**Hand-over after the visit to the stroke rehabilitation ward**

They want a pneumatic rehabilitation glove with its own table-top pump unit. It opens and closes a weak or paralysed hand while the patient rests or practises gripping. Therapists do this by hand today, and run out of time. We expect to sell 20,000 sets a year. This one is for the right hand, size L.

- **Hand:** 180 to 198 mm long, 90 to 105 mm wide. A helper must be able to lay a limp hand in it.
- **Travel:** fingers from straight to 80° at the base knuckle, 90° at the middle one and 55° at the end one. Thumb 50° and 65°.
- **Load:** a practice ball or cup, 0.1 kg at each fingertip, in both directions.
- **Pace:** the whole hand closes, or opens, within 5 s.
- **Choice of fingers:** the therapist can leave out any of the four fingers while the rest go on working.
- **Mass:** at most 200 g for the glove with everything up to the pump unit, because these patients can't carry more. The unit is moved from bed to bed, and may weigh 700 g.
- **Pump unit:** it shares a bedside tray, so 190 x 150 x 80 mm at most, not counting the connection to the glove. The hand must be free to lie 1 m away.
- **Supply:** 3 hours on its own battery, charged from the ward's 12 V adapters.
- **Safety:** a stop that works whatever the electronics are doing. Stop, pause or a flat battery must release the hand. Air pressure at the hand may never pass 140 kPa, even if the control fails.

Use is indoors, on a dry ward, several sessions a day.

The designer's answer:

## What a limp finger asks for

**1. Torque at both ends of travel.** A straight finger reaches about 90 mm from its base knuckle, so 0.1 kg needs 0.1 x 9.81 x 0.09 = 0.09 N m there. In a fist the tip is under 50 mm from that knuckle, and 0.05 N m is enough. Both directions must be driven.

**2. One push-pull bellows on the back of each digit.** Pressure lengthens it and curls the finger; suction shortens it and straightens the finger. The alternative is a pressure-only bladder with a return spring. In a fist I estimate that only about 0.085 N m is left for closing, and a spring that opens with 0.09 N m would take all of it. Suction it is, at -65 kPa, with +110 kPa for closing.

**3. Bellows of 17 mm over the crests and 11 mm at the roots.** The mean diameter of 14 mm gives 154 mm², so ideally 17 N of push and 10 N of pull. The bellows' axis lies 7.2 + 4 + 2 + 0.3 + 9 = 22.5 mm from a middle finger's knuckle. Straight, the folds leave an estimated 7 N of pull, or 0.16 N m.

**4. Four folds in each span.** A finger's 225° at 22.5 mm is a stroke of 88 mm, or 12.6 mm for each of seven spans. Four folds stack at 3.6 mm and hold about 26 mm of wall. The little finger has six spans. If the spans share the stroke evenly, a straight digit leaves each 7.8 mm or more, and a fist asks for about 22 mm at most.

**5. One length for each knuckle, moulded part-bent.** The folds then work both ways from rest. A whole middle-finger bellows would curve through 139° in its mould; no single length exceeds 50°. The price is 14 fused joints, where one-piece bellows would have five. Each laps 4 mm, and a collar or a base anchor keeps it round. The material is a polyethylene elastomer of 80 Shore A, a soft relative of LDPE, without plasticiser.

## Keeping the bellows on the finger

**6. Snap collars on a soft strip.** A bent bellows under pressure pushes away from the finger. Every 21 mm a nylon collar straddles a neck and hooks under a T-rail on a TPU strip. The barbs are 1.2 mm deep. I estimate 15 N to pull one off against a lift of about 10 N. A small block on one leg lets a collar be prised off for service.

**7. Webs that stretch.** Between seats the strip is 0.7 mm thick and has a window 11.5 mm wide, so only two bands of 2.2 mm of it have to stretch in a fist. The seats lift the crests 2 mm clear of the webs.

**8. Thrust goes into rigid feet.** At the wrist end the inlet has an 11 mm flange. Under pressure it bears back on the end of the foot's rail; under suction it pulls on a step in the base anchor. At the tip, two teeth under the anchor sit between ribs on its foot. Both feet are PA6 with stitch holes.

**9. Cloth that opens flat.** A full glove would have to be pulled over limp fingers. Here one neoprene band closes under the palm, and only the fingertips slip into pockets.

## Leaving a finger out, under 200 g

**10. Four hand valves at the wrist.** Switching in the pump unit would need five hoses. Each extra 1.2 m of 6 x 4 mm silicone is 15.7 mm² x 1,200 mm, or 22 g. Four of them, less some 25 g of valves and manifold, bring the estimated 170 g to 233 g. One hose and a manifold stay within the limit. The thumb has no valve. A valve that only shuts would keep a finger's air out of reach of stop and relief valve: if the finger is forced straight, losing an eighth of its volume takes it from 110 to 140 kPa. So these are three-way valves, which open a left-out finger to the room through a 1 mm hole in the barrel's side. That hole opens at about 42° of the handle's 90°, and the hose shuts only at about 60°, so no position traps air. A handle left in between lets the whole glove leak.

**11. Handles that cross.** They are 23.6 mm long at a pitch of 17 mm, so shut handles overlap. One wing of each lies lower, with 0.5 mm between the levels. Acetal plugs turn in greased silicone liners, whose 1.1 mm wall is squeezed to 0.9 mm.

## One pump, two directions, and letting go

**12. One diaphragm pump and three-way valves.** Two valves connect its outlet or its inlet to the glove. A second pump adds 135 g, and each pump would still need its valve, since a stopped diaphragm pump lets air through in its own direction. That makes 608 + 135 = 743 g, over the limit.

**13. A third valve vents the glove when it has no power.** A red rocker cuts the supply of pump and valves directly. A 120 kPa relief valve caps a pump that can reach 150 kPa, and a 75 °C cut-out on the motor ends a stall.

**14. Battery.** Pump, two valves and electronics draw 12 W. A 7.4 V, 6 Ah pack holds 44 Wh, or 3.7 hours. Two cells in series need 8.4 V when full, which a 12 V adapter can supply.

## Making 20,000 sets

- **Cloth, hook tape, key film, battery pad:** cut on steel-rule dies, so every pattern is flat.
- **Bellows:** blow moulded from five moulds. The wall thins from 0.5 mm in the necks to 0.39 mm at the crests, so the crests are rounded.
- **Strips:** injection-moulded TPU, with tapered windows.
- **Collars, anchors, feet:** injection-moulded PA6. Collars part across their middle, so the barbs need no slide.
- **Inlet barbs:** HDPE, which fuses to the bellows.
- **Manifold parts and valve bodies:** ABS, which can be cemented and welded. Distributor and valve bodies part through their ports, with pins for the bores.
- **Plugs, caps, hose plug:** acetal.
- **Pump unit shells:** flame-retardant ABS, 2.2 mm thick, drawing in from the seam for release.
- **Liners, pump sleeve, manifold pad:** pressed in moulds.
- **Bought:** pump, solenoid valves, relief valve, filter, tees, sensor, switch, cut-out, battery, tubing, O-ring, screws, rubber feet.

## Hoses and leads

Finger tubes bend at 18 mm radius or more. The thumb's tube loops under two straps. The hose plug has an O-ring and two latches, so a pinch frees it. No wires reach the hand. Inside the unit, battery and stop switch have 10 A plugs, the pump a 3 A plug, and nine leads join the boards.

## Order of assembly and service

1. Sew hook tape, knuckle panel, manifold pad, straps and tongues to the open wrap.
2. Sew on the feet and bare strips, then gussets and pockets.
3. Fuse each bellows' lengths and its inlet together, and leak test it.
4. Lay the bellows on and snap down collars and anchors.
5. Weld the distributor, cement in the valve bodies, close the manifold, then fit liners, plugs and caps. Each plug goes in with its lower wing toward the fingers. The stops also let it in the other way round, and a shut valve would then trap the finger's air and vent the hose. That hazard is still open: one of the two lugs must be left out, with its notch, so that the plug fits only one way. The model still has both.
6. Glue the manifold to its pad and push on the tubes.
7. Fill the bottom shell: battery, solenoid valves, pump, power board, air lines.
8. Fit film, switch and control board to the top shell, plug in the leads and close with four screws.

Hose and thumb tube are changed from outside without a tool.

## Check against the brief

- **Hand size, laying in:** to be tested on hands at both ends of the range. The palm lap is 38 mm, but strip lengths are fixed.
- **Travel:** to be tested. The folds allow it if all spans share the stroke. Were the little finger's first span held by its foot, the other five would need up to 7.8 + 88/5 = 25 mm of about 26, so their real shares have to be worked out.
- **0.1 kg at each fingertip:** to be tested. Straight, an estimated 0.16 N m meets a need of 0.09. In a fist, the first span is partly held by its foot. I expect the rated 0.085 N m to last only to about 200° of 225° on index and little finger. The load asks 0.05 N m there. What is left at 225° must be calculated before release; if it is less, these two need more folds.
- **5 s:** to be tested. Closed bellows and hose hold about 120 ml at 2.1 bar absolute, or 250 ml of free air. At half the pump's 133 ml/s that is about 4 s. Finger knuckles therefore won't reach the program's 55 to 90°/s when the whole hand moves.
- **Any finger left out:** met, provided that every valve plug is in the right way round.
- **Mass:** estimates of 170 g and 608 g, to be weighed.
- **Unit size:** met, 169 x 133.5 x 71 mm over socket and rocker.
- **1 m away:** met, with a 1.2 m hose.
- **3 hours, 12 V:** met on rated capacity, 3.7 hours, with a new pack. At 80% of that, the usual end of a pack's life, it is just under 3, so the pack must be replaced earlier.
- **Independent stop:** met.
- **Release of the hand:** met, provided that every valve plug is in the right way round. Without power the glove is vented, and a finger that is left out is already open to the room. Closed, it holds about 25 ml at 2.1 bar absolute, so 25 x 1.1 = 28 ml of free air has to leave when its valve is turned. Through a hole of 0.79 mm² I estimate less than 1 s.
- **140 kPa:** relief set at 120 kPa; to be tested at full pump flow. A finger that is left out is open to the room, and holds no pressure, on the same condition. The hand valves' extra port is one more place to leak, and has to be tested.
- **20,000 a year:** the processes chosen suit it, but it isn't shown until the hours of sewing, fusing and leak testing for each set are known. The 280,000 fused joints are the main leak risk.
- **Several sessions a day:** no life is shown yet. Folds, fused joints and webs, which stretch by up to a half, need an endurance test.

The glove moves a limp hand. It won't open a strongly spastic one.

design.py (build123d, millimetres) builds the pieces and their assembly, and ends with product, the parts list, where each made piece names the folder of its shop programs. Part 1 of 3:

FILE: design.py
"""Pneumatic hand rehabilitation glove, right hand, size L, on a wearer's hand, with its pump unit."""
import math
from functools import cache

from build123d import *


DRAFT = 0.6                     # of the small mouldings
BASE = (Align.CENTER, Align.CENTER, Align.MIN)

# ---- The hand's frame: x toward the little finger, y toward the knuckles, z out of the back; z = 0 is 16 above the wrap's face under the palm
HAND = Pos(0, 0, 215) * Rot(Y=18) * Rot(Z=-37) * Rot(X=90) * Pos(0, 7, -36)

# ---- Actuators. A station is where a collar stands: x across the digit, y toward its tip, z = 0 the collar's foot
COLLAR_W, COLLAR_L, COLLAR_H = 12.6, 8.4, 13.4
COLLAR_EDGE, COLLAR_FLARE, FLARE_H = 0.7, 0.5, 3.5
CATCH_L, CATCH_H, CATCH_T = 7, 4.2, 1.3     # block on the right leg of a collar or base anchor, by which it is prised off
HOOK, HOOK_H, THROAT = 1.2, 1.2, 24     # barbs inside a collar's legs, and how far it reaches round the neck past the middle
ANCHOR_W, ANCHOR_L, ANCHOR_H = 16.4, 14.4, 15.4
ANCHOR_SKIRT = 3.4              # below the collars' feet
ANCHOR_HOOK, ANCHOR_STEP = 0.7, 3       # an anchor's barbs, and where the inlet's flange bears in a base anchor
FRONT_HOOK, REAR_RAIL_W = 0.5, 12.5     # a base anchor's barbs pass the inlet's nipple before that step, and its flange behind
PIN_D, PIN_DEEP = 3, 0.2        # round mark on each cheek of a base anchor
TIP_W, TIP_L, TIP_H = 15.2, 12.7, 14.8
SLIT_W, SLIT_H = 1.6, 11        # frees a tip anchor's legs from its nose, so that they spring
TOOTH_X, TOOTH_W, TOOTH_L, TOOTH_H = 5.1, 2.3, 2.4, 2.3     # under a tip anchor's legs, between two ribs of its foot: they take the bellows' thrust
KNOB_D, KNOB_L = 12, 2.4        # the bellows' closed end, which the tip anchor pulls on
SPAN = 12.6                     # between two collars, at their feet
FOLDS = 4                       # in a span
CREST_D, ROOT_D, NECK_D = 17, 11, 9.5
CREST_R, ROOT_R, FLANK = 0.5, 0.2, 25       # a fold's radii, and the lean of its flanks in degrees
BELLOWS_Z = 7.2
NECK_WALL, FLANK_WALL, CREST_WALL = 0.5, 0.42, 0.39    # a blown wall thins as it stretches: in necks and roots, at the foot of a flank and at a crest
SPIGOT_D, LAP, NECK_END = 8.5, 4, 1      # a spigot is fused into the neck before it, which ends past its collar's middle
SLOT_W = NECK_D + 0.1
STRIP_W, SEAT_H, SEAT_EDGE = 17, 4, 1.2
WEB_W, WEB_T = 16, 0.7          # the webs stretch by up to a half as the fist closes, and pucker as the hand opens
WEB_HOLE_W, WEB_HOLE_R, WEB_HOLE_RIM, WEB_HOLE_DRAFT = 11.5, 1.5, 0.5, 3      # under the bellows: only a band on each side of it has to stretch
TAIL_W, TAIL_L = 11, 5          # a strip's first end, sewn on to the anchor foot's toe
SPLICE_L, SPLICE_T = 8, 1.5     # one length of strip laps under the last seat of the one before, and is sewn through with it
STEM_W, STEM_H, HEAD_H, HEAD_EDGE = SLOT_W - 2 * HOOK - 0.2, 1.3, 3.3, 0.9      # T-rail on a seat
LUG_L, LUG_T = 0.6, 0.7         # stop at each end of a seat
FOOT_W, FOOT_HEEL, FOOT_TOE, FOOT_STEM, FOOT_HEAD = 18.5, 8, 18.5, 2, 1.1
TIP_FOOT_W, TIP_FOOT_L, TIP_FOOT_T, FOOT_RIB = 21, 18, 1.5, 1.5
STITCH_D, STITCH_IN, STITCH_PITCH = 1.4, 2, 4.5     # holes in both feet
TUBE_D, TUBE_BORE = 6, 4
BARB_D, BARB_SWELL, BARB_BORE, BARB_L = TUBE_BORE, 1.2, 2.2, 6  # for 6 x 4 tube
FLANGE_D, FLANGE_T = 11, 1.3

BENDS = {"index": (0, 0, 26), "finger": (0, 22, 24), "middle": (35, 15), "tip": (22, 21), "short": (21,)}
INLETS, ENDS = ("index", "finger"), ("tip", "short")
# Base anchor on its facet of the wrap (x, y, splay), and the lengths that follow it
DIGITS = {"index": ((-28, -16.5, -5), ("index", "middle", "tip")),
          "middle": ((-11, -2.5, 8), ("finger", "middle", "tip")),
          "ring": ((9, -10.5, 19), ("finger", "middle", "tip")),
          "little": ((25, -19, 27), ("finger", "middle", "short")),
          "thumb": ((-45, -44.5, -4), ("finger", "tip"))}
FINGERS = list(DIGITS)[:-1]

# ---- The wearer's hand. Each knuckle: how far along its length it lies, and its radius
KNUCKLES = {"index": (33, 10.5), "finger": (35, 9), "middle": (23, 9), "tip": (19, 7.8), "short": (10.5, 7.8)}
THUMB_KNUCKLE = 40
FINGERTIP_R, WAIST, SKIN_GAP, BALL_PLAY, DISC_W = 6.8, 0.9, 0.3, 0.05, 3
FINGERTIP_PAST = {"tip": 3, "short": 7}     # beyond the last station
# Knuckles and tip of the index finger, which lies off its strip, and of the thumb: sideways, deeper, and radius
OWN_KNUCKLES = {"index": ((-5.5, 3, 10.5), (-9, 1.8, 10), (3, 0.6, 7.8), (2, 0, 6.8)), "thumb": ((0, 0, 10), (0, 0, 10.5), (0, 0, 7.5))}
INDEX_FLESH = (-5.5, -1, 9.3)    # on the thumb's side of its first bone: sideways, toward its back, and radius
FOREARM_END, PALM_HALF, THUMB_WEB = -105, 58, (-27, -6, 14, 15)     # the flesh between thumb and index finger: centre and radius
WRIST_X, WRIST_Y, WRIST_Z, WRIST, WRIST_FLARE = -2, -95, 9, (30, 22), (95, 110)     # its middle, its half width and height, and how they swell toward the hand
# Knuckle: name, range from straight (degrees), speed (degrees a second)
FINGER_AXES = (("base", 80, 80), ("middle", 90, 90), ("end", 55, 55))
THUMB_AXES = (("base", 50, 50), ("end", 65, 65))
# At mid stroke -65 and +110 kPa give 9 and 16 N, 22 from a knuckle's axis. Peak, in N m, is the suction's there, less the cloth's drag
RATED, PEAK = 0.085, 0.16

# ---- Cloth: fabric-faced neoprene, all of it cut flat
CLOTH = 2
STRAP_W, STRAP_CORNER, PATCH_L, PATCH_W, PATCH_T, PATCH_IN = 14, 1.5, 16, 11, 1.5, 9
PALM_Z = 16
# The wrap is one band round the hand. Each facet of its face, from the flap under the palm over the thumb and the back to the palm:
# roll, rise and distance; then of the crease to the next: radius, and y at the wrist's edge and at the knuckles' edge
WRAP = {"flap": ((-180, 0, PALM_Z - CLOTH - PATCH_T), 8, -84, -45),
        "ball": ((-95, 29, 85), 7, -76, -44),
        "thumb": ((-29, 7, 42.5), 12, -79, -8),
        "web": ((-55, 8, 53), 9, -76.5, -8),
        "index": ((24, 10, 50.6), 15, -103, -5),
        "middle": ((34, 11, 48.1), 15, -104, -2),
        "ring": ((43, 13, 48.2), 12, -103, -6),
        "little": ((47, 13, 49.7), 8, -100, -17),
        "edge": ((105, 19, 69), 8, -98, -30),
        "palm": ((180, 0, PALM_Z), 0, -84, -30)}
# Under the palm its end laps over the flap and hooks to it
PALM_EDGE, FLAP_EDGE = -24, 14
TAPE_L, TAPE_W, TAPE_AT = 32, 20, (-5, -64)
# Knuckle panel: the thumb's notch in its free edge, as (x, y, corner radius) on the web's facet
PANEL_LAP, INDEX_LAP = 28, 46   # along a strip: so far it lies under a finger's tongue, and under the index finger's
PANEL_NOTCH = ((-10, 14, 0), (1, 40, 6), (13, 48, 2), (12, 13.5, 11), (26, 15, 0))
THREAD_D, ZIGZAG, OVERLOCK = 0.4, (4, 5), (2, 3)    # width and pitch of the stitches
TONGUE_W = 24
GUSSET_H, GUSSET_HEEL = 11, 7   # down each side of the last three fingers: its depth, and how far it reaches back under the panel
# Fingertip stall: its length of strip, its width, the pocket's depth at the nose and how far the tongue turns down there
STALLS = {"wide": ("tip", 26, 12, 63), "tip": ("tip", 22, 11, 60), "short": ("short", 21, 14, 78)}
NOSE_R, POCKET_R, POCKET_AT = 8, 7.5, 4
# Straps: the facets that each runs over, with the radii of its creases, and the middles of its sewn end and of its tab's end on the first and last
# Two come round from the palm and bridge the thumb's tube. The back strap is sewn on under the valves, and its tab lies free on the palm
BRIDGE = (-7, 14, 45)
STRAPS = {"upper": ((("palm", 12), ("ball", 6), ("bridge", 8), ("web", 0)), (10, -40), (31, -42.5)),
          "lower": ((("palm", 12), ("ball", 6), ("bridge", 8), ("web", 0)), (7.5, -55.5), (34.5, -57)),
          "back": ((("middle", 17), ("ring", 14), ("little", 10), ("edge", 10), ("palm", 0)), (-20, -46), (-10, -52))}

# ---- Manifold: x across, y toward the fingers, z = 0 its face
MANIFOLD = (25.5, -75, 43.5, 36, 2, -11.5)
BOX_W, BOX_L, BOX_H, BOX_WALL, BOX_FLOOR = 60.4, 26, 13, 1.3, 1.5
BOX_FRONT_R, BOX_REAR_R, BOX_EDGE, LABEL_RIM, LABEL_DEEP = 2, 6, 0.8, 1.8, 0.3
SIDE_LABEL_L, SIDE_LABEL_H = 17, 7.5      # sunk field in each end of the cover
PAD_W, PAD_L = 54, 24           # foam saddle between the manifold and the cuff, which runs on under it
PORT_Z, HOSE_X = -5.5, 17       # the hose on the right, the thumb's tube on the left
PIPE_D = 5.8                    # where air passes the cover's wall
BOX_SCREW_X, BOX_SCREW_Y, BOX_SCREW_SUNK = 6, -17.5, 2
HEADER_W, HEADER_L, HEADER_H, HEADER_WALL, HEADER_FRONT, HEADER_LID = 57.2, 9.5, 8.1, 1.15, 2.4, 1
DIRECTOR_W, DIRECTOR_H, DIRECTOR_ANGLE = 0.5, 0.3, 70       # energy director on the distributor's lid
VALVES, VALVE_PITCH, VALVE_Y = 4, 17, 7.5
BARREL_D, BARREL_TOP, BARREL_BOTTOM = 10, 2, -10.5
BEAD_D, BEAD_TOP = 3.6, -0.5    # rib down a barrel's back
PLUG_D, BARREL_BORE, BARREL_FLOOR, PLUG_PLAY = 5.2, 7, 1, 0.3     # at the ports
LINER_L, LINER_SQUEEZE, KEY_W, KEY_H = 7, 0.2, 1.6, 1.2    # the liner's wall of 1.1 is squeezed to 0.9; it grows to 8.5 long in a gland of 10.1
LINER_PORT_D, LINER_PORT_AT = 3, 3.6        # wide and low, so that they lie over the bore before and after the liner has grown
VENT_D, LINER_VENT_D = 1, 2     # a shut valve's way from the finger to the room: in plug and barrel, and in the liner
LINER_Z, STEM_END = BARREL_BOTTOM + BARREL_FLOOR, BARREL_BOTTOM - 0.2
HUB_D, HANDLE_L, HANDLE_W, HANDLE_UNDER = 9.4, 23.6, 4.2, 3
WING_T, WING_GAP = 2.5, 0.5     # a handle's front wing lies lower than its rear one, so that shut handles pass over each other
HANDLE_TOP = HANDLE_UNDER + 2 * WING_T + WING_GAP
STOP_ANGLE, STOP_PLAY, STOP_H, VALVE_TURN = 30, 1, 2, 90
CAP_D, CAP_T, CAP_PIN_D, CAP_PIN_L = 8.5, 1.2, 2.6, 2.6
CAP_WELD, CAP_WELD_L, CAP_PILOT_PLAY = 0.3, 1.6, 0.1     # the cap's shear joint: its interference and depth, and the play of the pilot before it
THUMB_LOOP = ((-5.5, -124, 38.5), (-19.5, -128, 31), (-33.5, -118.5, 21.5), (-41, -100, 13.5), (-45, -86, 13))

# ---- Pump unit: x along it, y from its front
UNIT = Pos(-85, -125) * Rot(Z=90)
UNIT_L, UNIT_W, UNIT_H, UNIT_FULL, FOOT_H = 169, 133, 66, 3.2, 3
SEAM_Z, SHELL_WALL, SHELL_EDGE, LIP_H = 35, 2.2, 4, 2
BARREL = (0, 1.3, 4.5)          # how far a shell draws in at the seam, halfway and at its face
FLOOR_Z, ROOF_Z = FOOT_H + SHELL_WALL, UNIT_H - SHELL_WALL
RIB, BOSS_D, PILOT_D, SCREW_HOLE_D = 1.5, 6.2, 2.3, 3.2     # for 2.9 thread-forming screws
POST_X, POST_Y, POST_D, POST_TOP, FOOT_X, FOOT_Y = 30, 51, 9.6, 54, 52, 34
VENTS, VENT_W, VENT_PITCH, VENT_X = 9, 1.6, 3.6, 68
FILM_L, FILM_W, FILM_R, FILM_T = 144, 108, 38, 0.125
BEZEL_L, BEZEL_H, BEZEL_R, BEZEL_RIM, BEZEL_BACK = 40, 14, 4, 2.5, -63.3
SOCKET_Y, SOCKET_D, NOSE_L, GRIP_D, GRIP_L, GRIP_FINS = -67, 8, 10, 12, 14, 4
RING_BORE, RING_CORD, RING_AT = 5.5, 1.5, 6.5               # O-ring 5.5 x 1.5, squeezed to 1.2
FACE_T, LATCH_X, LATCH_T, LATCH_W, LATCH_HOOK = 1.8, 7.5, 1.6, 5, 0.7   # the plug's two latches hook behind the socket's face
LINE_D, LINE_BORE = 5, 3        # tubes inside the unit
SOCKET_END, SOCKET_BARB_D = NOSE_L + 1.7, 3.5
BATTERY_X, BATTERY_L, BATTERY_W, BATTERY_T, BATTERY_Z = -33, 69, 74, 19.5, 7
BATTERY_ROOM, FENCE_H, FENCE_LEAD = 0.7, 12, 0.6        # room on each side, and the ribs round it with their lead-in
CUSHION_L, CUSHION_W, CUSHION_T, CUSHION_SUNK = 40, 50, 3, 0.3     # soft foam under the pack, squeezed to 2.1
DECK_RIB_H = 3.5
DECK_X, DECK_L, DECK_W, DECK_T, DECK_SCREW_X, DECK_SCREW_Y = -37, 34, 91, 2, -27, 41.5
DECK_Z = BATTERY_Z + BATTERY_T
SOLENOID_X, SOLENOID_L, SOLENOID_W, SOLENOID_H = -37, 26, 15, 13
SOLENOID_YS = {"pressure valve": 31, "suction valve": 12, "vent valve": -18}
KEEPER_X, KEEPER_W, KEEPER_SCREW_YS = -40, 12, (42, -3)     # the plate over the solenoid valves
SIDE_PORT_X = 9
PUMP_X, PUMP_Y, PUMP_Z, PUMP_PORTS = 8, 25, 25, 12
PUMP_HEAD_D, PUMP_HEAD_L, MOTOR_D, MOTOR_L = 33, 20, 31, 42
SLEEVE_D, SLEEVE_L, CLAMP_W, CLAMP_T, CLAMP_SCREW_Y = 38, 34, 14, 2, 25
SLEEVE_X = PUMP_X + PUMP_HEAD_L + SLEEVE_L / 2
CUTOUT_L, CUTOUT_W, CUTOUT_T, CUTOUT_SQUEEZE = 13.5, 5.4, 2.4, 0.2     # thermal cut-out, bedded in heat-conducting glue; the sleeve presses it on the motor's can
TEE_YS, TEE_HUB, RELIEF_X, RELIEF_L = (SOLENOID_YS["vent valve"], -40), 2.5, -42, 16
# Stop switch: a snap-in rocker of 21 x 15, in its standard cut-out for a panel over 1.5 thick
STOP_AT, STOP_L, STOP_W, STOP_RIM, STOP_CUT_L, STOP_CUT_W = (-5, 43), 21, 15, 2, 19.4, 13
STOP_DEPTH, STOP_TILT, STOP_TAB_W, STOP_TAB_L, STOP_TABS = 12.5, 10, 4.8, 7.5, (0, 7)
PRESSURE_ROUTE = ((-68, 27, SEAM_Z), (-77, -7, SEAM_Z), (-71, -34, SEAM_Z))
SENSOR_ROUTE = ((3, 5, 37), (20, 13, 45), (33, -1, 53), (34, -13, 51), (34, -18, 46))
HOSE_ROUTE = ((-8, -8, 101), (-12, -6, 70), (-15, -4, 32), (-9, -22, 9), (14, -54, 4), (52, -76, 6), (64, -106, 17), (42, -123, 31))
# Boards: sizes and places from their middles
BOARD_T, BOARD_HOLE_D = 1.6, 3.2
POWER_AT, POWER_L, POWER_W, POWER_CORNER = (42, -25, 26.9), 72, 40, 13
POWER_HOLES = ((-32, -16), (-32, 16), (17, -16), (22, 16))
JACK_Y, JACK_HOLE_D, SENSOR_AT = 5, 10, (-8, 5)
PLUG_PITCH = {"VH": 3.96, "XH": 2.5, "PH": 2}       # JST plugs for 10, 3 and 2 A
PLUGS = {"battery": (-21.3, -14, "VH"), "stop": (-30.5, -4.3, "VH"), "pump": (12, 16, "XH"), "panel": (1.5, -16.5, "PH"),
         "pressure valve": (-15, 16, "PH"), "suction valve": (-6, 16, "PH"), "vent valve": (-24, 16, "PH")}
CONTROL_AT, CONTROL_L, CONTROL_W = (0, -5, 56.2), 114, 80       # its keys, 8 high, end within 0.1 of the film
CONTROL_HOLES = ((-12.5, -28), (12.5, -28), (-43.5, 5), (43.5, 5))
# Mode, power, pause, and two levels down and up; each with the hole over which the film gives
KEYS = ((-25, -35, 16), (0, -35, 16), (25, -35, 16), (-51, 15, 13), (-36, 15, 13), (36, 15, 13), (51, 15, 13))
WINDOWS = ((0, 20, 51, 19.6), (-36, 29, 10.8, 13.8), (36, 29, 10.8, 13.8))            # timer and the two levels
PANEL_PLUG, PANEL_LEADS = (44, -22), 9


# ======== Places

def placed(x, y, z, roll, splay, dip):
    return Pos(x, y, z) * Rot(Y=roll) * Rot(Z=-splay) * Rot(X=-dip)


def point(frame, x=0, y=0, z=0):
    return (frame * Pos(x, y, z)).position


def way(frame, x=0, y=0, z=0):
    return point(frame, x, y, z) - frame.position


def bent(length, angle, share=1):
    """The step along an arc of that length which bends toward -z."""
    if not angle:
        return Pos(Y=length * share)
    radius = length / math.radians(angle)
    return Pos(Z=-radius) * Rot(X=-angle * share) * Pos(Z=radius)


def lead(kind):
    """From the first station of a length to its first fold."""
    return (ANCHOR_L if kind in INLETS else COLLAR_L) / 2


def reach(kind, k=None):
    """Distance along the strip to station k of a length; to its last, if none is named."""
    k = len(BENDS[kind]) if k is None else k
    return k and lead(kind) - COLLAR_L / 2 + k * (SPAN + COLLAR_L)


def along(kind, s):
    """The frame at distance s along the strip of a length: straight under the collars, an arc between them."""
    frame, straight = Location(), lead(kind)
    for angle in BENDS[kind]:
        if s <= straight:
            break
        frame, s = frame * Pos(Y=straight), s - straight
        if s <= SPAN:
            return frame * bent(SPAN, angle, s / SPAN)
        frame, s, straight = frame * bent(SPAN, angle), s - SPAN, COLLAR_L
    return frame * Pos(Y=s)


def station(kind, k=None):
    return along(kind, reach(kind, k))


def facet(name):
    """On the wrap's face: x across the hand, z outward."""
    roll, rise, distance = WRAP[name][0] if name in WRAP else BRIDGE
    return Rot(Y=roll) * Rot(X=rise) * Pos(Z=distance)


def base_place(digit):
    x, y, splay = DIGITS[digit][0]
    return facet(digit) * Pos(x, y, CLOTH + SEAT_H) * Rot(Z=-splay)


@cache
def lengths(digit):
    """Kind and first station of each length of a digit, in the hand's frame."""
    frame, out = base_place(digit), []
    for kind in DIGITS[digit][1]:
        out.append((kind, frame))
        frame = frame * station(kind)
    return out


@cache
def knuckles(digit):
    """Centre and radius of each knuckle, then of the fingertip."""
    spots = [(frame * along(kind, THUMB_KNUCKLE if (digit, kind) == ("thumb", "finger") else KNUCKLES[kind][0]), KNUCKLES[kind][1]) for kind, frame in lengths(digit)]
    kind, frame = lengths(digit)[-1]
    spots.append((frame * along(kind, reach(kind) + FINGERTIP_PAST[kind]), FINGERTIP_R))
    sizes = OWN_KNUCKLES.get(digit, [(0, 0, r) for _, r in spots])
    return [(point(f, x, 0, -SEAT_H - CLOTH - SKIN_GAP - deeper - r), r) for (f, _), (x, deeper, r) in zip(spots, sizes)]


def across(digit):
    return way(base_place(digit), x=1)


def flexion(digit):
    kind, frame = lengths(digit)[0]
    centres = [centre for centre, _ in knuckles(digit)]
    bones = [way(frame * station(kind, 1), y=1)] + [b - a for a, b in zip(centres, centres[1:])]
    bones = [v - across(digit) * v.dot(across(digit)) for v in bones]
    return [round(a.get_angle(b)) for a, b in zip(bones, bones[1:])]


def bone_place(digit, k):
    (a, _), (b, _) = knuckles(digit)[k:k + 2]
    return Plane(a, x_dir=(b - a).cross(across(digit)).cross(b - a), z_dir=b - a).location


def valve_x(k):
    return (k - (VALVES - 1) / 2) * VALVE_PITCH


# ======== Actuators

def mouths(kind):
    """The open ends of a bellows length: frames on its axis, with y out of it, and their bores."""
    if kind in INLETS:
        start = (Pos(0, ANCHOR_STEP, BELLOWS_Z) * Rot(Z=180), SPIGOT_D)
    else:
        start = (Pos(0, NECK_END - LAP, BELLOWS_Z) * Rot(Z=180), SPIGOT_D - 2 * NECK_WALL)
    return [start] if kind in ENDS else [start, (station(kind) * Pos(0, NECK_END, BELLOWS_Z), SPIGOT_D)]


def bellows_body(kind, inside=False):
    """The outside of a bellows length, or the air in it, which runs on past its open ends."""
    def ring(frame, y, r):
        return frame * Pos(0, y, BELLOWS_Z) * Rot(X=-90) * Wire.make_circle(r)

    def turn(frame, centre, radius, tip):
        """A crest or a root, from flank to flank."""
        y, r = abs(radius) * math.cos(math.radians(FLANK)), centre + radius * math.sin(math.radians(FLANK))
        return [ring(frame, -y, r), ring(frame, 0, tip), ring(frame, y, r)]

    neck_t, flank_t, crest_t, past = (inside * t for t in (NECK_WALL, FLANK_WALL, CREST_WALL, 1))
    neck, spigot, knob = NECK_D / 2 - neck_t, SPIGOT_D / 2 - neck_t, KNOB_D / 2 - crest_t
    first = [(ANCHOR_STEP - past, neck)] if kind in INLETS else [(NECK_END - LAP - past, spigot), (NECK_END + neck_t / 2, spigot), (NECK_END + neck_t + 0.1, neck)]
    runs = [[ring(Location(), y, r)] for y, r in first]
    for k, angle in enumerate(BENDS[kind]):
        start = station(kind, k) * Pos(Y=lead(kind) if k == 0 else COLLAR_L / 2)
        runs.append([ring(start, flank_t / 2, neck)])
        for fold in range(FOLDS):
            if fold:
                runs.append(turn(start * bent(SPAN, angle, fold / FOLDS), ROOT_D / 2 + ROOT_R, -ROOT_R - flank_t, ROOT_D / 2 - neck_t))
            runs.append(turn(start * bent(SPAN, angle, (fold + 0.5) / FOLDS), CREST_D / 2 - CREST_R, CREST_R - crest_t, CREST_D / 2 - crest_t))
        runs.append([ring(start * bent(SPAN, angle), -flank_t / 2, neck)])
    if kind in ENDS:
        end = station(kind) * Pos(Y=COLLAR_L / 2 + 0.1)
        runs += [[ring(end, y, r)] for y, r in ((flank_t / 2, neck), (LUG_L + flank_t / 2, knob), (KNOB_L - flank_t, knob - 0.2))]
    else:
        runs.append([ring(station(kind), NECK_END + past, neck)])
    turns = [Shell.make_loft(run).face() for run in runs if run[1:]]
    flanks = [Shell.make_loft([a[-1], b[0]], ruled=True).face() for a, b in zip(runs, runs[1:])]
    return Solid(Shell([Face(runs[0][0]), *turns, *flanks, Face(runs[-1][0])]))


def bellows(kind):
    """Four folds stack at 3.6; a straight digit leaves each span 7.8 or more."""
    with BuildPart() as p:
        add(bellows_body(kind))
        add(bellows_body(kind, inside=True), mode=Mode.SUBTRACT)
    return p.part


def make_index_first_bellows(): return bellows("index")
def make_finger_first_bellows(): return bellows("finger")
def make_second_bellows(): return bellows("middle")
def make_end_bellows(): return bellows("tip")
def make_little_end_bellows(): return bellows("short")


def seat():
    """With the T-rail that a collar's barbs hook under, hollowed for the neck."""
    with BuildPart() as p:
        with Locations((0, 0, -SEAT_H)):
            Box(STRIP_W, COLLAR_L + 2 * LUG_L, SEAT_H, align=BASE)
        fillet(p.edges().group_by(Axis.Z)[-1].filter_by(Axis.Y), SEAT_EDGE)
        with GridLocations(0, COLLAR_L + LUG_L, 1, 2):
            Box(KNOB_D, LUG_L, LUG_T, align=BASE)
        with BuildSketch(Plane.XZ):
            Rectangle(STEM_W, STEM_H, align=(Align.CENTER, Align.MIN))
            with Locations((0, STEM_H)):
                Rectangle(NECK_D, HEAD_H - STEM_H, align=(Align.CENTER, Align.MIN))
            chamfer(vertices().group_by(Axis.Y)[-1], HEAD_EDGE)
            with Locations((0, BELLOWS_Z)):
                Circle(SLOT_W / 2, mode=Mode.SUBTRACT)
        extrude(amount=COLLAR_L / 2, both=True)
    return p.part


def middle_seat(kind):
    return station(kind, len(BENDS[kind]) - 1)


def web_holes(kind, depth=2 * SEAT_H):
    """One through each web, square to the middle seat, from one seat to the next or to the tip foot's heel"""
    middle, count, rim = middle_seat(kind), len(BENDS[kind]), COLLAR_L / 2 + LUG_L + WEB_HOLE_RIM
    with BuildPart() as p:
        with BuildSketch(middle * Pos(Z=WEB_T - SEAT_H)):
            for k in range(1 if kind in INLETS else 0, count):
                short_of = TIP_FOOT_L / 2 if kind in ENDS and k + 1 == count else rim
                start = point(middle.inverse() * station(kind, k), 0, rim, -SEAT_H).Y
                end = point(middle.inverse() * station(kind, k + 1), 0, -short_of, -SEAT_H).Y
                with Locations((0, (start + end) / 2)):
                    RectangleRounded(WEB_HOLE_W, end - start, WEB_HOLE_R)
        extrude(amount=-depth, taper=-WEB_HOLE_DRAFT)
    return p.part


def strip(kind):
    """A seat under each collar, and the webs that stretch and bend between them; the last web ends under the tip foot's heel.
    TPU of 70 Shore A, firm enough for the T-rails to keep their collars as the bent bellows pushes outward."""
    block, holes, splice = seat(), web_holes(kind), Pos(0, COLLAR_L / 2 + LUG_L - SPLICE_L / 2, -SEAT_H)
    with BuildPart() as p:
        for k, angle in enumerate(BENDS[kind]):
            if k or kind not in INLETS:
                start = station(kind, k) * Pos(Y=COLLAR_L / 2)
                with BuildSketch(start * Pos(Z=WEB_T / 2 - SEAT_H) * Rot(X=90)):
                    Rectangle(WEB_W, WEB_T)
                if angle:
                    revolve(axis=Axis(point(start, z=-SPAN / math.radians(angle)), (-1, 0, 0)), revolution_arc=angle)
                else:
                    extrude(amount=-SPAN)
            if kind not in ENDS or k + 1 < len(BENDS[kind]):
                with Locations(station(kind, k + 1)):
                    add(block)
        if kind in INLETS:
            with Locations(station(kind, 1) * Pos(0, -COLLAR_L / 2 - LUG_L - TAIL_L / 2, -SEAT_H)):
                Box(TAIL_W, TAIL_L, WEB_T, align=BASE)
        else:
            with Locations(splice):
                Box(STRIP_W, SPLICE_L, SPLICE_T, align=BASE)
        if kind not in ENDS:
            with Locations(station(kind) * splice):
                Box(STRIP_W, SPLICE_L, SPLICE_T, align=BASE, mode=Mode.SUBTRACT)
        add(holes, mode=Mode.SUBTRACT)
    return p.part


def make_index_strip(): return strip("index")
def make_finger_strip(): return strip("finger")
def make_middle_strip(): return strip("middle")
def make_tip_strip(): return strip("tip")
def make_short_strip(): return strip("short")


def clip_outline(width, height, flare=0, skirt=0):
    with BuildSketch() as s:
        half = [(width / 2 + flare, -skirt), (width / 2, FLARE_H), (width / 2, height)] if flare else [(width / 2, -skirt), (width / 2, height)]
        Polygon(*half, *[(-x, z) for x, z in reversed(half)], align=None)
        fillet(s.vertices().group_by(Axis.Y)[-1], COLLAR_EDGE)
    return s.sketch


def clip_slot(width=SLOT_W, hook=HOOK, throat=THROAT):
    """Snaps over the bellows' neck, then over the T-rail; both have a lead-in."""
    r, past = width / 2, math.radians(throat)
    grip = [(r, HEAD_H), (r * math.cos(past), BELLOWS_Z - r * math.sin(past))] if throat else [(r, BELLOWS_Z)]
    side = [(r, -ANCHOR_SKIRT - 1), (r, 0), (r - hook, HOOK_H - 0.3), (r - hook, HOOK_H), (r, HOOK_H), *grip]
    with BuildSketch() as s:
        with BuildLine():
            Polyline(*[(-x, z) for x, z in reversed(side)], *side)
            ThreePointArc(side[-1], (0, BELLOWS_Z + r), (-side[-1][0], side[-1][1]))
        make_face()
    return s.sketch


def drawn(outline, y0, y1, taper=DRAFT):
    """An outline in (x, z), drawn from y0 to y1 and getting smaller on the way."""
    return extrude(Plane.XZ.offset(-y0) * outline, abs(y1 - y0), dir=(0, y1 - y0, 0), taper=taper)


def make_collar():
    section = clip_outline(COLLAR_W, COLLAR_H, COLLAR_FLARE) - clip_slot()
    halves = [drawn(section, 0, side * (COLLAR_L / 2 - 0.05)) for side in (-1, 1)]
    with BuildPart() as p:
        add(halves)
        with Locations((COLLAR_W / 2 - 0.1, 0, 0.1)):
            Box(CATCH_T, CATCH_L, CATCH_H, align=(Align.MIN, Align.CENTER, Align.MIN))
    return p.part


def tip_slot():
    return drawn(clip_slot(hook=ANCHOR_HOOK), COLLAR_L / 2 + 0.2, -2 * COLLAR_L, -DRAFT)


def tip_pocket():
    """Round the bellows' knob, open toward the foot, with a slit through each cheek."""
    with BuildPart() as p:
        with BuildSketch(Plane.XY.offset(-1)):
            with Locations((0, COLLAR_L / 2 - 0.05)):
                Rectangle(KNOB_D + 0.6, KNOB_L + 0.5, align=(Align.CENTER, Align.MIN))
        extrude(amount=BELLOWS_Z + KNOB_D / 2 + 1.1, taper=DRAFT)
        with BuildSketch(Plane.XY.offset(-1)):
            with Locations((0, COLLAR_L / 2 - 0.05)):
                Rectangle(TIP_W + 1, SLIT_W, align=(Align.CENTER, Align.MIN))
        extrude(amount=SLIT_H + 1, taper=DRAFT)
    return p.part


def make_tip_anchor():
    """A collar that is closed over the bellows' end"""
    slot, pocket = tip_slot(), tip_pocket()
    with BuildPart() as p:
        with BuildSketch():
            with Locations((0, 0.05 - COLLAR_L / 2)):
                Rectangle(TIP_W, TIP_L, align=(Align.CENTER, Align.MIN))
            fillet(vertices().group_by(Axis.Y)[-1], 2)
        extrude(amount=TIP_H, taper=DRAFT)
        fillet(p.edges().group_by(Axis.Z)[-1], COLLAR_EDGE)
        add([slot, pocket], mode=Mode.SUBTRACT)
        with BuildSketch():
            with GridLocations(2 * TOOTH_X + TOOTH_W, 0, 2, 1):
                Rectangle(TOOTH_W, TOOTH_L)
        extrude(amount=-TOOTH_H, taper=2)
    return p.part


def make_base_anchor():
    """Its front grips the bellows' first neck, and the inlet's flange bears on the step behind; barbs run its whole length."""
    outline = clip_outline(ANCHOR_W, ANCHOR_H, skirt=ANCHOR_SKIRT)
    halves = [drawn(outline - clip_slot(hook=FRONT_HOOK), ANCHOR_STEP, ANCHOR_L / 2 - 0.05), drawn(outline - clip_slot(REAR_RAIL_W + 0.1, ANCHOR_HOOK, 0), ANCHOR_STEP, -ANCHOR_L / 2)]
    with BuildPart() as p:
        add(halves)
        with Locations((ANCHOR_W / 2 - 0.2, ANCHOR_L / 2 - CATCH_L / 2 - 0.7, 0.1 - ANCHOR_SKIRT)):
            Box(CATCH_T, CATCH_L, CATCH_H, align=(Align.MIN, Align.CENTER, Align.MIN))
        with Locations(*[Pos(side * ANCHOR_W / 2, 0, BELLOWS_Z) * Rot(Y=90) for side in (-1, 1)]):
            Cylinder(PIN_D / 2, 2 * PIN_DEEP, mode=Mode.SUBTRACT)
    return p.part


def foot(bars, outline, holes):
    """Bars (width, from and to along y, from and to along z), trimmed to an outline and pierced for the stitches."""
    with BuildPart() as p:
        for width, (y0, y1), (z0, z1) in bars:
            with BuildSketch(Plane.YZ):
                Polygon((y0, z0), (y1, z0), (y1, z1), (y0, z1), align=None)
            extrude(amount=width / 2, both=True, taper=DRAFT)
        extrude(outline, 2 * SEAT_H, both=True, mode=Mode.INTERSECT)
        with Locations(*holes):
            Cylinder(STITCH_D / 2, 4 * SEAT_H, mode=Mode.SUBTRACT)
    return p.part


def stitch_row(count, middle=0):
    return [middle + (k - (count - 1) / 2) * STITCH_PITCH for k in range(count)]


FOOT_HOLES = [*[(side * (FOOT_W / 2 - STITCH_IN), y) for side in (-1, 1) for y in (*stitch_row(2, -3.5), 5, *stitch_row(2, 14))], *[(x, FOOT_TOE - STITCH_IN) for x in stitch_row(2)]]
TIP_FOOT_HOLES = [*[(side * (TIP_FOOT_W / 2 - STITCH_IN), y) for side in (-1, 1) for y in stitch_row(3, 2)], *[(x, STITCH_IN - TIP_FOOT_L / 2) for x in stitch_row(4)]]
RAIL = (STEM_H, STEM_H + FOOT_HEAD)


def make_anchor_foot():
    """A T-rail for the base anchor, with a stop before and behind the anchor's front. Its sewing flange runs on under the first span to the strip"""
    floor, front, rear = -SEAT_H - CLOTH / 2, (ANCHOR_STEP + 0.05, ANCHOR_L / 2), (-ANCHOR_L / 2, ANCHOR_STEP - FLANGE_T - 0.1)
    stem, stop, sill = (floor, STEM_H + FOOT_HEAD / 2), (floor, 0), (floor, BELLOWS_Z - CREST_D / 2 - 0.3)
    return foot([(FOOT_W, (-FOOT_HEEL, FOOT_TOE), (-SEAT_H - CLOTH, -SEAT_H)), (FOOT_STEM, front, stem), (NECK_D, front, RAIL), (FOOT_STEM, rear, stem), (REAR_RAIL_W, rear, RAIL),
                 (REAR_RAIL_W, (rear[1] - 0.1, ANCHOR_STEP - 0.05), stop), (ANCHOR_W - 1, (front[1] - 0.02, front[1] + FOOT_RIB), sill), (FOOT_STEM, (rear[0], front[1]), stop)],
                Pos(Y=(FOOT_TOE - FOOT_HEEL) / 2) * RectangleRounded(FOOT_W, FOOT_TOE + FOOT_HEEL, 2), FOOT_HOLES)


def make_tip_foot():
    """A T-rail for the tip anchor, a rib before and behind its teeth and one under its nose. The heel is sewn down over the strip's last web"""
    end, neck, tooth, nose, rib_z = TIP_FOOT_L / 2, COLLAR_L / 2, TOOTH_L / 2 + 0.1, TIP_L - COLLAR_L / 2, (TIP_FOOT_T / 2 - SEAT_H, 0)
    return foot([(TIP_FOOT_W, (-neck, end), (-SEAT_H, TIP_FOOT_T - SEAT_H)), (TIP_FOOT_W, (-end, 0.6 - neck), (WEB_T - SEAT_H, WEB_T + TIP_FOOT_T - SEAT_H)),
                 (FOOT_STEM, (-neck, neck), (rib_z[0], STEM_H + FOOT_HEAD / 2)), (NECK_D, (-neck, neck), RAIL),
                 *[(TIP_W, (y, y + FOOT_RIB), rib_z) for y in (-tooth - FOOT_RIB, tooth, nose - FOOT_RIB)]],
                RectangleRounded(TIP_FOOT_W, TIP_FOOT_L, 2), TIP_FOOT_HOLES)


def barb(length=BARB_L, d=TUBE_BORE):
    """A hose tail along z, for a tube of that bore."""
    with BuildPart() as p:
        with BuildSketch(Plane.XZ):
            Polygon((0, 0), (d / 2, 0), (d / 2, length - 3), (BARB_SWELL * d / 2, length - 3), (d / 2 - 0.1, length), (0, length), align=None)
        revolve(axis=Axis.Z)
    return p.part


def make_inlet_barb():
    """Its nipple is fused into the bellows' first neck, and stiffens it"""
    tail, r = barb(), SPIGOT_D / 2
    with BuildPart() as p:
        with BuildSketch(Plane.XZ):
            Polygon((0, 0), (r - FLANGE_T - 0.05, 0), (r - FLANGE_T, -LAP), (r - 0.3, -LAP), (r, 0.5 - LAP), (r, 0), (NECK_D / 2, 0.05), (FLANGE_D / 2, 0.1), (FLANGE_D / 2, FLANGE_T - 0.22),
                    (BARB_D / 2, FLANGE_T), (0, FLANGE_T), align=None)
        revolve(axis=Axis.Z)
        with Locations((0, 0, FLANGE_T)):
            add(tail)
        Cylinder(BARB_BORE / 2, FLANGE_T + BARB_L, align=BASE, mode=Mode.SUBTRACT)
    return p.part


# ======== Cloth

def rounded_outline(corners):
    """A flat pattern from corners (x, y) or (x, y, radius)."""
    with BuildSketch() as s:
        Polygon(*[c[:2] for c in corners], align=None)
        for x, y, *radius in corners:
            if radius and radius[0]:
                fillet(s.vertices().sort_by_distance((x, y, 0))[0], radius[0])
    return s.sketch


def allowance(angle, radius):
    return math.radians(abs(angle)) * (radius + CLOTH / 2)


def rolled_by(roll, share=1):
    """What a roll does to the flat beyond it. A roll is the line where it starts (y along it), its angle away from the face, and its inside radius."""
    line, angle, radius = roll
    axis = -radius if angle > 0 else CLOTH + radius
    return line * Pos(Z=axis) * Rot(Y=angle * share) * Pos(-share * allowance(angle, radius), 0, -axis) * line.inverse()


def crossing(flat, line, x):
    """From where to where a pattern reaches along a line, x beyond it."""
    box = Compound((line.inverse() * flat).intersect(Edge.make_line((x, -300), (x, 300))).edges()).bounding_box()
    return box.min.Y, box.max.Y


def rolled(corners, rolls, place=Location()):
    """A flat pattern as it lies on the hand."""
    flat = rest = rounded_outline(corners)
    solids, frame = [], place
    for roll in rolls:
        line, width = roll[0], allowance(*roll[1:])
        solids.append(extrude(frame * rest.split(Plane(line * Plane.YZ.location), Keep.BOTTOM), CLOTH, dir=way(frame, z=1)))
        rest = rest.split(Plane(line * Plane.YZ.offset(width).location), Keep.TOP)
        shares = [k / 6 for k in range(7)]
        spans = [crossing(flat, line, share * width) for share in shares]
        sections = [frame * rolled_by(roll, share) * line * Pos(X=share * width) * Wire.make_polygon([(0, y0, 0), (0, y1, 0), (0, y1, CLOTH), (0, y0, CLOTH)]) for share, (y0, y1) in zip(shares, spans)]
        solids.append(Solid.make_loft(sections))
        frame = frame * rolled_by(roll)
    with BuildPart() as p:
        extrude(frame * rest, CLOTH, dir=way(frame, z=1))
        add(solids)
    return p.part


def on_cloth(pattern, spot, z=CLOTH + THREAD_D / 2):
    """Where a spot of a flat pattern comes to lie."""
    _, rolls, frame = pattern
    for roll in rolls:
        share = point(roll[0].inverse(), spot.X, spot.Y).X / allowance(*roll[1:])
        frame = frame * rolled_by(roll, min(max(share, 0), 1))
        if share < 1:
            break
    return point(frame, spot.X, spot.Y, z)


def draped(planes):
    """For cloth whose face lies on planes (frame, radius of the crease to the next): the rolls, and the flat's place on each plane."""
    rolls, places = [], [planes[0][0] * Pos(Z=-CLOTH)]
    for (here, radius), (there, _) in zip(planes, planes[1:]):
        out, on = way(here, z=1), way(there, z=1)
        over = (on - out * on.dot(out)).normalized()
        hollow = over.dot(way(here, x=1)) < 0
        over, angle = -over if hollow else over, out.get_angle(on)
        start = (there.position - here.position).dot(on) / over.dot(on) - radius * math.tan(math.radians(angle / 2))
        line = places[-1].inverse() * Plane(here.position + over * start - out * CLOTH, x_dir=over, z_dir=out).location
        rolls.append((line, -angle, radius) if hollow else (line, angle, radius - CLOTH))
        places.append(places[-1] * rolled_by(rolls[-1]))
    return rolls, places


@cache
def wrap_drape():
    """The wrap's rolls and the flat's places, by facet."""
    return [dict(zip(WRAP, each)) for each in draped([(facet(name), WRAP[name][1]) for name in WRAP])]


def in_flat(name, spot):
    """Where a point on a facet lies in the flat of wrap and knuckle panel."""
    return tuple(point(wrap_drape()[1][name].inverse(), *spot))[:2]


def crease_ends(name, y):
    """The two spots of that flat between which an edge at y crosses the crease after a facet."""
    (line, angle, radius), place = (each[name] for each in wrap_drape())
    at = (y - point(place * line, z=CLOTH).Y) / way(place * line, y=1).Y
    return [tuple(point(line, x, at))[:2] for x in (-0.5, allowance(angle, radius) + 0.5)]


def lap_edge(digit, width=TAIL_W):
    """Where the cloth ends under a digit's tongue."""
    return [in_flat(digit, point(base_place(digit), side * width / 2, INDEX_LAP if digit == "index" else PANEL_LAP, -SEAT_H - CLOTH)) for side in (-1, 1)]


def panel_seam():
    return [spot for name in ("thumb", "web", *FINGERS) for spot in crease_ends(name, WRAP[name][3])][1:-1]


def wrap_pattern():
    """The black band round hand and wrist; its cuff runs on under the manifold."""
    def end(name, x): return [(*in_flat(name, (x, y, facet(name).position.Z)), 4) for y in WRAP[name][2:]]
    def edge(names, k): return [spot for name in names for spot in crease_ends(name, WRAP[name][k])]
    front = [*edge(("flap", "ball"), 3), *lap_edge("thumb"), *edge(list(WRAP)[2:-1], 3)]
    rolls, places = wrap_drape()
    return [*edge(list(WRAP)[:-1], 2), *end("palm", PALM_EDGE), *front[::-1], *end("flap", FLAP_EDGE)[::-1]], list(rolls.values()), places["flap"]


def notch_corners():
    return [(*in_flat("web", point(facet("web"), x, y)), r) for x, y, r in PANEL_NOTCH]


def panel_pattern():
    """The blue panel over the knuckles, from the thumb's web to the little finger's side. It is butted to the wrap along all its rear edge."""
    rolls, places = wrap_drape()
    free = [*notch_corners(), *[spot for digit in FINGERS for spot in lap_edge(digit)][:-1], lap_edge("little", TONGUE_W)[1]]
    return [*panel_seam(), *free[::-1]], [rolls[name] for name in ("web", *FINGERS[:-1])], places["web"]


def make_back_wrap(): return rolled(*wrap_pattern())
def make_knuckle_panel(): return rolled(*panel_pattern())


def tongue_rolls(kind):
    """The rolls of the cloth under a length of strip, and how far its last station lies along the flat."""
    rolls, x = [], lead(kind)
    for angle in BENDS[kind]:
        if angle:
            rolls.append((Pos(X=x), angle, SPAN / math.radians(angle) - SEAT_H - CLOTH))
        x += COLLAR_L + (allowance(*rolls[-1][1:]) if angle else SPAN)
    return rolls, x - COLLAR_L / 2


UNDER_STRIP = Pos(Z=-SEAT_H - CLOTH) * Rot(Z=90)


def both_sides(half):
    return [*[(x, -y, radius) for x, y, radius in half], *half[::-1]]


def tongue_pattern(kind):
    """The band on a digit's back. A first one starts at the anchor foot, and laps on to the panel under the first seat; each seam to the next lies under a seat that is sewn to both."""
    rolls, end = tongue_rolls(kind)
    root = [(FOOT_TOE, STRIP_W / 2, 0), (PANEL_LAP, TONGUE_W / 2, 0)] if kind in INLETS else [(0, TONGUE_W / 2, 0)]
    return both_sides([*root, (end, TONGUE_W / 2, 0)]), rolls, UNDER_STRIP


def stall_pattern(stall):
    """The back of a fingertip's stall; it turns down past the tip foot, and shuts the pocket."""
    kind, width, depth, turn = STALLS[stall]
    rolls, x = tongue_rolls(kind)
    nose = (Pos(X=x + TIP_FOOT_L / 2), turn, NOSE_R - CLOTH)
    end = x + TIP_FOOT_L / 2 + allowance(*nose[1:]) + depth
    return both_sides([(0, TONGUE_W / 2, 0), (POCKET_AT, width / 2, 0), (end, width / 2, POCKET_R + CLOTH)]), [*rolls, nose], UNDER_STRIP


def bend_corners(kind, depth):
    """The line that runs at that depth under a length's collars: a corner with its radius for each bend."""
    return [(station(kind, k) * Pos(0, COLLAR_L / 2 + radius * math.tan(math.radians(angle / 2)), -depth), radius)
            for k, angle in enumerate(BENDS[kind]) if angle for radius in [SPAN / math.radians(angle) - depth]]


def pocket_pattern(stall):
    """A trough under the fingertip, whose sides are sewn under the edges of the stall's back."""
    kind, width, depth, turn = STALLS[stall]
    under, inside, nose_r = SEAT_H + CLOTH, width - 2 * CLOTH, NOSE_R - CLOTH
    nose = station(kind) * Pos(0, TIP_FOOT_L / 2, -under)
    side = nose * Pos(Z=-nose_r) * Rot(X=-turn) * Pos(inside / 2, depth - POCKET_R - CLOTH, nose_r) * Plane.YZ.location
    seam = [(Pos(0, POCKET_AT, -under), 0), *bend_corners(kind, under), (nose * Pos(Y=nose_r * math.tan(math.radians(turn / 2))), nose_r)]
    half = [(spot.X, spot.Y, radius) for frame, radius in seam for spot in [point(side.inverse() * frame)]]
    girth = 2 * allowance(90, POCKET_R) + inside - 2 * POCKET_R
    return [*[(girth - x, y, r) for x, y, r in half], *half[::-1]], [(Pos(X=x), 90, POCKET_R) for x in (0, girth - allowance(90, POCKET_R))], side


def gusset_pattern():
    """Sewn under the edge of a first tongue, along all its length."""
    under, end = SEAT_H + CLOTH, station("finger")
    seam = [(Pos(0, PANEL_LAP, -under), 0), *bend_corners("finger", under), (end * Pos(0, -1, -under), 0)]
    free = [(Pos(0, PANEL_LAP, -under - CLOTH - 1), 0), (Pos(0, PANEL_LAP - GUSSET_HEEL, -under - GUSSET_H), 2), *bend_corners("finger", under + GUSSET_H), (end * Pos(0, -1, -under - GUSSET_H), 2)]
    return [(frame.position.Y, frame.position.Z, radius) for frame, radius in (*free, *seam[::-1])], [], Plane.YZ.offset(-CLOTH / 2).location


def make_finger_gusset(): return rolled(*gusset_pattern())
def make_index_tongue(): return rolled(*tongue_pattern("index"))
def make_finger_tongue(): return rolled(*tongue_pattern("finger"))
def make_middle_tongue(): return rolled(*tongue_pattern("middle"))
def make_wide_tongue(): return rolled(*stall_pattern("wide"))
def make_tip_tongue(): return rolled(*stall_pattern("tip"))
def make_short_tongue(): return rolled(*stall_pattern("short"))
def make_wide_pocket(): return rolled(*pocket_pattern("wide"))
def make_tip_pocket(): return rolled(*pocket_pattern("tip"))
def make_short_pocket(): return rolled(*pocket_pattern("short"))


def oblong(length, width, radius):
    return [(x * length / 2, y * width / 2, radius) for x, y in ((-1, -1), (1, -1), (1, 1), (-1, 1))]


@cache
def strap_pattern(name):
    """A straight band that lies on the wrap, from its sewn end to its tab, which stands on a hook patch."""
    over, start, end = STRAPS[name]
    planes = [(facet(on) * Pos(Z=CLOTH + PATCH_T * (not radius)), radius) for on, radius in over]
    rolls, places = draped(planes)
    a, b = (point(places[k].inverse() * planes[k][0], *spot, -CLOTH) for k, spot in ((0, start), (-1, end)))
    band, length = Plane(a, x_dir=b - a, z_dir=(0, 0, 1)).location, (b - a).length
    return [(x + length / 2, y, r) for x, y, r in oblong(length, STRAP_W, STRAP_CORNER)], [(band.inverse() * line, *bend) for line, *bend in rolls], places[0] * band


def make_upper_strap(): return rolled(*strap_pattern("upper"))
def make_lower_strap(): return rolled(*strap_pattern("lower"))
def make_back_strap(): return rolled(*strap_pattern("back"))


def tab_place(name):
    """On the face of a strap's tab, over the middle of its hook patch."""
    corners, rolls, frame = strap_pattern(name)
    for roll in rolls:
        frame = frame * rolled_by(roll)
    return frame * Pos(corners[1][0] - PATCH_IN - PATCH_L / 2, 0, CLOTH)


def flat_piece(corners, thickness):
    outline = rounded_outline(corners)
    with BuildPart() as p:
        extrude(outline, thickness)
    return p.part


PATCH_OUTLINE, TAPE_OUTLINE, CUSHION_OUTLINE = oblong(PATCH_L, PATCH_W, 2), oblong(TAPE_W, TAPE_L, 2), oblong(CUSHION_L, CUSHION_W, 3)


def make_hook_patch(): return flat_piece(PATCH_OUTLINE, PATCH_T)
def make_hook_tape(): return flat_piece(TAPE_OUTLINE, PATCH_T)
def make_battery_pad(): return flat_piece(CUSHION_OUTLINE, CUSHION_T)


def box_stitch(name):
    """Holds a hook patch under its strap's tab."""
    seam = rounded_outline(oblong(PATCH_L - 2, PATCH_W - 2, 1.5)).wire()
    return [point(tab_place(name) * Pos(Z=THREAD_D / 2), *(seam @ (k / 30))) for k in range(31)]


def zigzag(pattern, seam, width, pitch, aside=0):
    """Stitches to either side of a line in a flat pattern."""
    count = round(2 * seam.length / pitch)
    return [on_cloth(pattern, seam @ (k / count) + (seam % (k / count)).cross(Vector(0, 0, 1)) * (aside + width / 2 * (-1) ** k)) for k in range(count + 1)]


def hem(pattern, corners):
    """The overlock along a run of a pattern's corners, which has the cloth on its left."""
    seam = Wire.make_polygon([corner[:2] for corner in corners], close=False)
    for x, y, *radius in corners[1:-1]:
        if radius and radius[0]:
            seam = seam.fillet_2d(radius[0], [seam.vertices().sort_by_distance((x, y, 0))[0]])
    return zigzag(pattern, seam, *OVERLOCK, -OVERLOCK[0] / 2 - THREAD_D)


def stitches():
    """The zigzag that joins the panel to the wrap, and the overlock round the thumb's notch."""
    return zigzag(panel_pattern(), Wire.make_polygon(panel_seam(), close=False), *ZIGZAG), hem(panel_pattern(), [lap_edge("index", TONGUE_W)[0], *notch_corners()[::-1]])


def hems(name):
    """The overlock round a stall's back, or along both edges of a tongue."""
    if name in STALLS:
        return [hem(stall_pattern(name), stall_pattern(name)[0])]
    corners = tongue_pattern(name)[0]
    return [hem(tongue_pattern(name), edge) for edge in (corners[:len(corners) // 2], corners[len(corners) // 2:])]


# ======== The wearer's hand

def rides(digit, k):
    """Whether two spans share that knuckle's bend, with a collar between them over its ball."""
    return DIGITS[digit][1][k] in ("finger", "middle")


def knuckle_disc(digit, k, play=0):
    """The middle slice of such a knuckle's ball, which turns by itself."""
    with BuildPart() as p:
        Sphere(knuckles(digit)[k][1] + play, rotation=(0, 90, 0))
        Box(DISC_W + 2 * play, TONGUE_W, TONGUE_W, mode=Mode.INTERSECT)
    return p.part

def phalanx(digit, k):
    """Along z from its knuckle to the next one's socket, or to the fingertip."""
    (a, r0), (b, r1) = knuckles(digit)[k:k + 2]
    length, last, slot = (b - a).length, k == len(lengths(digit)) - 1, knuckle_disc(digit, k, BALL_PLAY)
    with BuildPart() as p:
        with BuildSketch(Plane.XZ):
            with BuildLine():
                flank = Spline((WAIST * r0, 0), ((r0 + r1) / 2, length / 2), (WAIST * r1, length))
                Polyline(flank @ 1, (0, length), (0, 0), flank @ 0)
            make_face()
        revolve(axis=Axis.Z)
        if (digit, k) == ("index", 0):
            with BuildSketch(Plane.XZ.shift_origin((0, 0, 0.6 * length)).moved(Pos(INDEX_FLESH[0], -INDEX_FLESH[1]))):
                Ellipse(INDEX_FLESH[2], 0.6 * length)
                split(bisect_by=Plane.YZ)
            revolve(axis=Axis((INDEX_FLESH[0], -INDEX_FLESH[1], 0), (0, 0, 1)))
        Sphere(r0)
        if rides(digit, k):
            add(slot, mode=Mode.SUBTRACT)
        with Locations((0, 0, length)):
            Sphere(r1 if last else r1 + BALL_PLAY, mode=Mode.ADD if last else Mode.SUBTRACT)
    return p.part


def make_large_knuckle(): return knuckle_disc("index", 1)
def make_small_knuckle(): return knuckle_disc("middle", 1)
def make_index_first_bone(): return phalanx("index", 0)
def make_index_second_bone(): return phalanx("index", 1)
def make_finger_first_bone(): return phalanx("middle", 0)
def make_finger_second_bone(): return phalanx("middle", 1)
def make_little_second_bone(): return phalanx("little", 1)
def make_thumb_first_bone(): return phalanx("thumb", 0)
def make_thumb_end_bone(): return phalanx("thumb", 1)
def make_end_bone(): return phalanx("middle", 2)
def make_little_end_bone(): return phalanx("little", 2)


def hand_section(y, size=1):
    """What the wrap leaves room for at y, by rays from the hand's middle; toward the forearm it rounds off to the wrist."""
    (rolls, places), spots = wrap_drape(), []
    for name, (line, angle, radius) in rolls.items():
        for share in (0, 0.5, 1):
            ruling = places[name] * rolled_by(rolls[name], share) * line * Pos(share * allowance(angle, radius), 0, -1.5 if angle > 0 else -3)
            spot = point(ruling, y=(max(y, WRAP[name][2]) - ruling.position.Y) / way(ruling, y=1).Y)
            spots.append(Vector(spot.X, y, max(spot.Z, 2 * CLOTH + PATCH_T + 1 - PALM_Z)))
    room, middle, outline = Wire.make_polygon(spots), Vector(WRIST_X, y, WRIST_Z), []
    wide, high = (min(half + max(y - WRIST_Y, 0) ** 2 / flare, PALM_HALF) for half, flare in zip(WRIST, WRIST_FLARE))
    for turn in range(0, 360, 9):
        ray = Vector(1, 0, 0).rotate(Axis.Y, turn)
        wrap = (room.closest_points(Edge.make_line(middle, middle + ray * 150))[0] - middle).length
        spot = middle + ray * min(wrap, 1 / math.hypot(ray.X / wide, ray.Z / high))
        outline.append(spot + (Vector(8, y, 26) - spot) * (1 - size))
    return Wire(Edge.make_spline(outline, periodic=True, parameters=list(range(len(outline) + 1))))


def make_hand():
    """Wrist and palm, with a socket for each digit."""
    flesh = Solid.make_loft([*[hand_section(y) for y in range(FOREARM_END, -20, 10)], hand_section(-12, 0.9), hand_section(-1, 0.68)])
    with BuildPart() as p:
        add(flesh)
        with Locations(THUMB_WEB[:3]):
            Sphere(THUMB_WEB[3], rotation=(90, 0, 0))
        for digit in DIGITS:
            centre, r = knuckles(digit)[0]
            back_to = Vector(0.6 * centre.X, -40, 0.6 * centre.Z) - centre
            with Locations(Plane(centre, z_dir=back_to)):
                Cylinder(WAIST * r, back_to.length, align=BASE)
                Sphere(r + BALL_PLAY, mode=Mode.SUBTRACT)
        with Locations(bone_place("thumb", 0)):
            Cone(WAIST * r, 2 * r, 3 * r, align=BASE, mode=Mode.SUBTRACT)
    return p.part


# ======== Manifold and valves

def box_outline(less=0):
    x, y0, y1 = BOX_W / 2 - less, less - BOX_L, -less
    rear, front = BOX_REAR_R - less, max(BOX_FRONT_R - less, 0.4)
    return rounded_outline([(-x, y0, rear), (x, y0, rear), (x, y1, front), (-x, y1, front)])


def box_ports():
    """Where each pipe passes the cover's wall."""
    return [(valve_x(k), 0) for k in range(VALVES)] + [(side * HOSE_X, -BOX_L) for side in (-1, 1)]


def box_screws(z):
    return [(side * BOX_SCREW_X, BOX_SCREW_Y, z) for side in (-1, 1)]


def box_room():
    return extrude(Plane.XY.offset(BOX_FLOOR - BOX_H) * box_outline(BOX_WALL), BOX_H - BOX_FLOOR - BOX_WALL - LABEL_DEEP, taper=DRAFT)


def box_notches():
    d = PIPE_D + 0.2
    with BuildPart() as p:
        for x, y in box_ports():
            with BuildSketch(Plane.XZ.offset(-y)):
                with Locations((x, PORT_Z)):
                    Circle(d / 2)
                Polygon((x - d / 2, PORT_Z), (x - d / 2 - 0.1, BOX_FLOOR - BOX_H), (x + d / 2 + 0.1, BOX_FLOOR - BOX_H), (x + d / 2, PORT_Z), align=None)
            extrude(amount=BOX_WALL + 1.5, both=True)
    return p.part


def side_label(side, out=1):
    field = Pos((BOX_REAR_R - BOX_FRONT_R - BOX_L) / 2, (BOX_FLOOR - BOX_H) / 2) * RectangleRounded(SIDE_LABEL_L, SIDE_LABEL_H, 1.5)
    return extrude(Plane.YZ.offset(side * (BOX_W / 2 - LABEL_DEEP)) * field, LABEL_DEEP + out, dir=(side, 0, 0))


def make_manifold_cover():
    fields = [side_label(side) for side in (-1, 1)]
    outline, label, room, notches = box_outline(), box_outline(LABEL_RIM), box_room(), box_notches()
    with BuildPart() as p:
        extrude(Plane.XY.offset(BOX_FLOOR - BOX_H) * outline, BOX_H - BOX_FLOOR, taper=DRAFT)
        fillet(p.edges().group_by(Axis.Z)[-1], BOX_EDGE)
        extrude(label, -LABEL_DEEP, mode=Mode.SUBTRACT)
        add([room, notches, *fields], mode=Mode.SUBTRACT)
        with Locations(*box_screws(BOX_FLOOR - BOX_H + BOX_SCREW_SUNK)):
            Cone(2.3, 2.4, BOX_H - BOX_FLOOR - BOX_SCREW_SUNK - 1, align=BASE)
            Cylinder(0.85, 6.5, align=BASE, mode=Mode.SUBTRACT)     # for 2.2 thread-forming screws
    return p.part


def make_manifold_base():
    """Its fingers close the cover's notches under the pipes; the screws' heads lie sunk, off the wrist"""
    outline = box_outline()
    with BuildPart() as p:
        extrude(Plane.XY.offset(BOX_FLOOR - BOX_H) * outline, -BOX_FLOOR)
        with BuildSketch(Plane.XY.offset(BOX_FLOOR - BOX_H)):
            with Locations(*[(x, y + (-1 if y == 0 else 1) * (BOX_WALL / 2 + 0.1)) for x, y in box_ports()]):
                Rectangle(PIPE_D, BOX_WALL - 0.2)
        extrude(amount=PORT_Z - PIPE_D / 2 - 0.1 + BOX_H - BOX_FLOOR)
        with Locations(*box_screws(BOX_FLOOR - BOX_H)):
            Cone(3.7, 3.6, BOX_SCREW_SUNK, align=BASE)
        with Locations(*box_screws(-BOX_H)):
            Cone(2.4, 2.3, BOX_SCREW_SUNK, align=BASE, mode=Mode.SUBTRACT)
            Cylinder(1.2, BOX_SCREW_SUNK + BOX_FLOOR, align=BASE, mode=Mode.SUBTRACT)
    return p.part


def make_manifold_pad():
    """A saddle: flat under the manifold's base, and hollowed to the cuff, on which it is cemented all over and sewn round its rim"""
    rolls, places = wrap_drape()
    rulings = [placed(*MANIFOLD).inverse() * places[name] * rolled_by(rolls[name], share) * rolls[name][0] * Pos(share * allowance(*rolls[name][1:]), 0, CLOTH) for name in FINGERS for share in (0, 0.5, 1)]
    with BuildPart() as cuff:
        Box(2 * BOX_W, 4 * BOX_L, 8 * BOX_H)
        for ruling in rulings:
            split(bisect_by=Plane(ruling), keep=Keep.BOTTOM)
    with BuildPart() as p:
        with BuildSketch(Plane.XY.offset(-BOX_H)):
            with Locations((0, -BOX_L / 2)):
                RectangleRounded(PAD_W, PAD_L, 5)
        extrude(amount=-BOX_H, taper=2)
        add(cuff.part, mode=Mode.SUBTRACT)
    return p.part


HEADER_Y, HEADER_Z = -BOX_WALL - 0.2 - HEADER_L / 2, BOX_FLOOR - BOX_H + HEADER_LID + 0.5
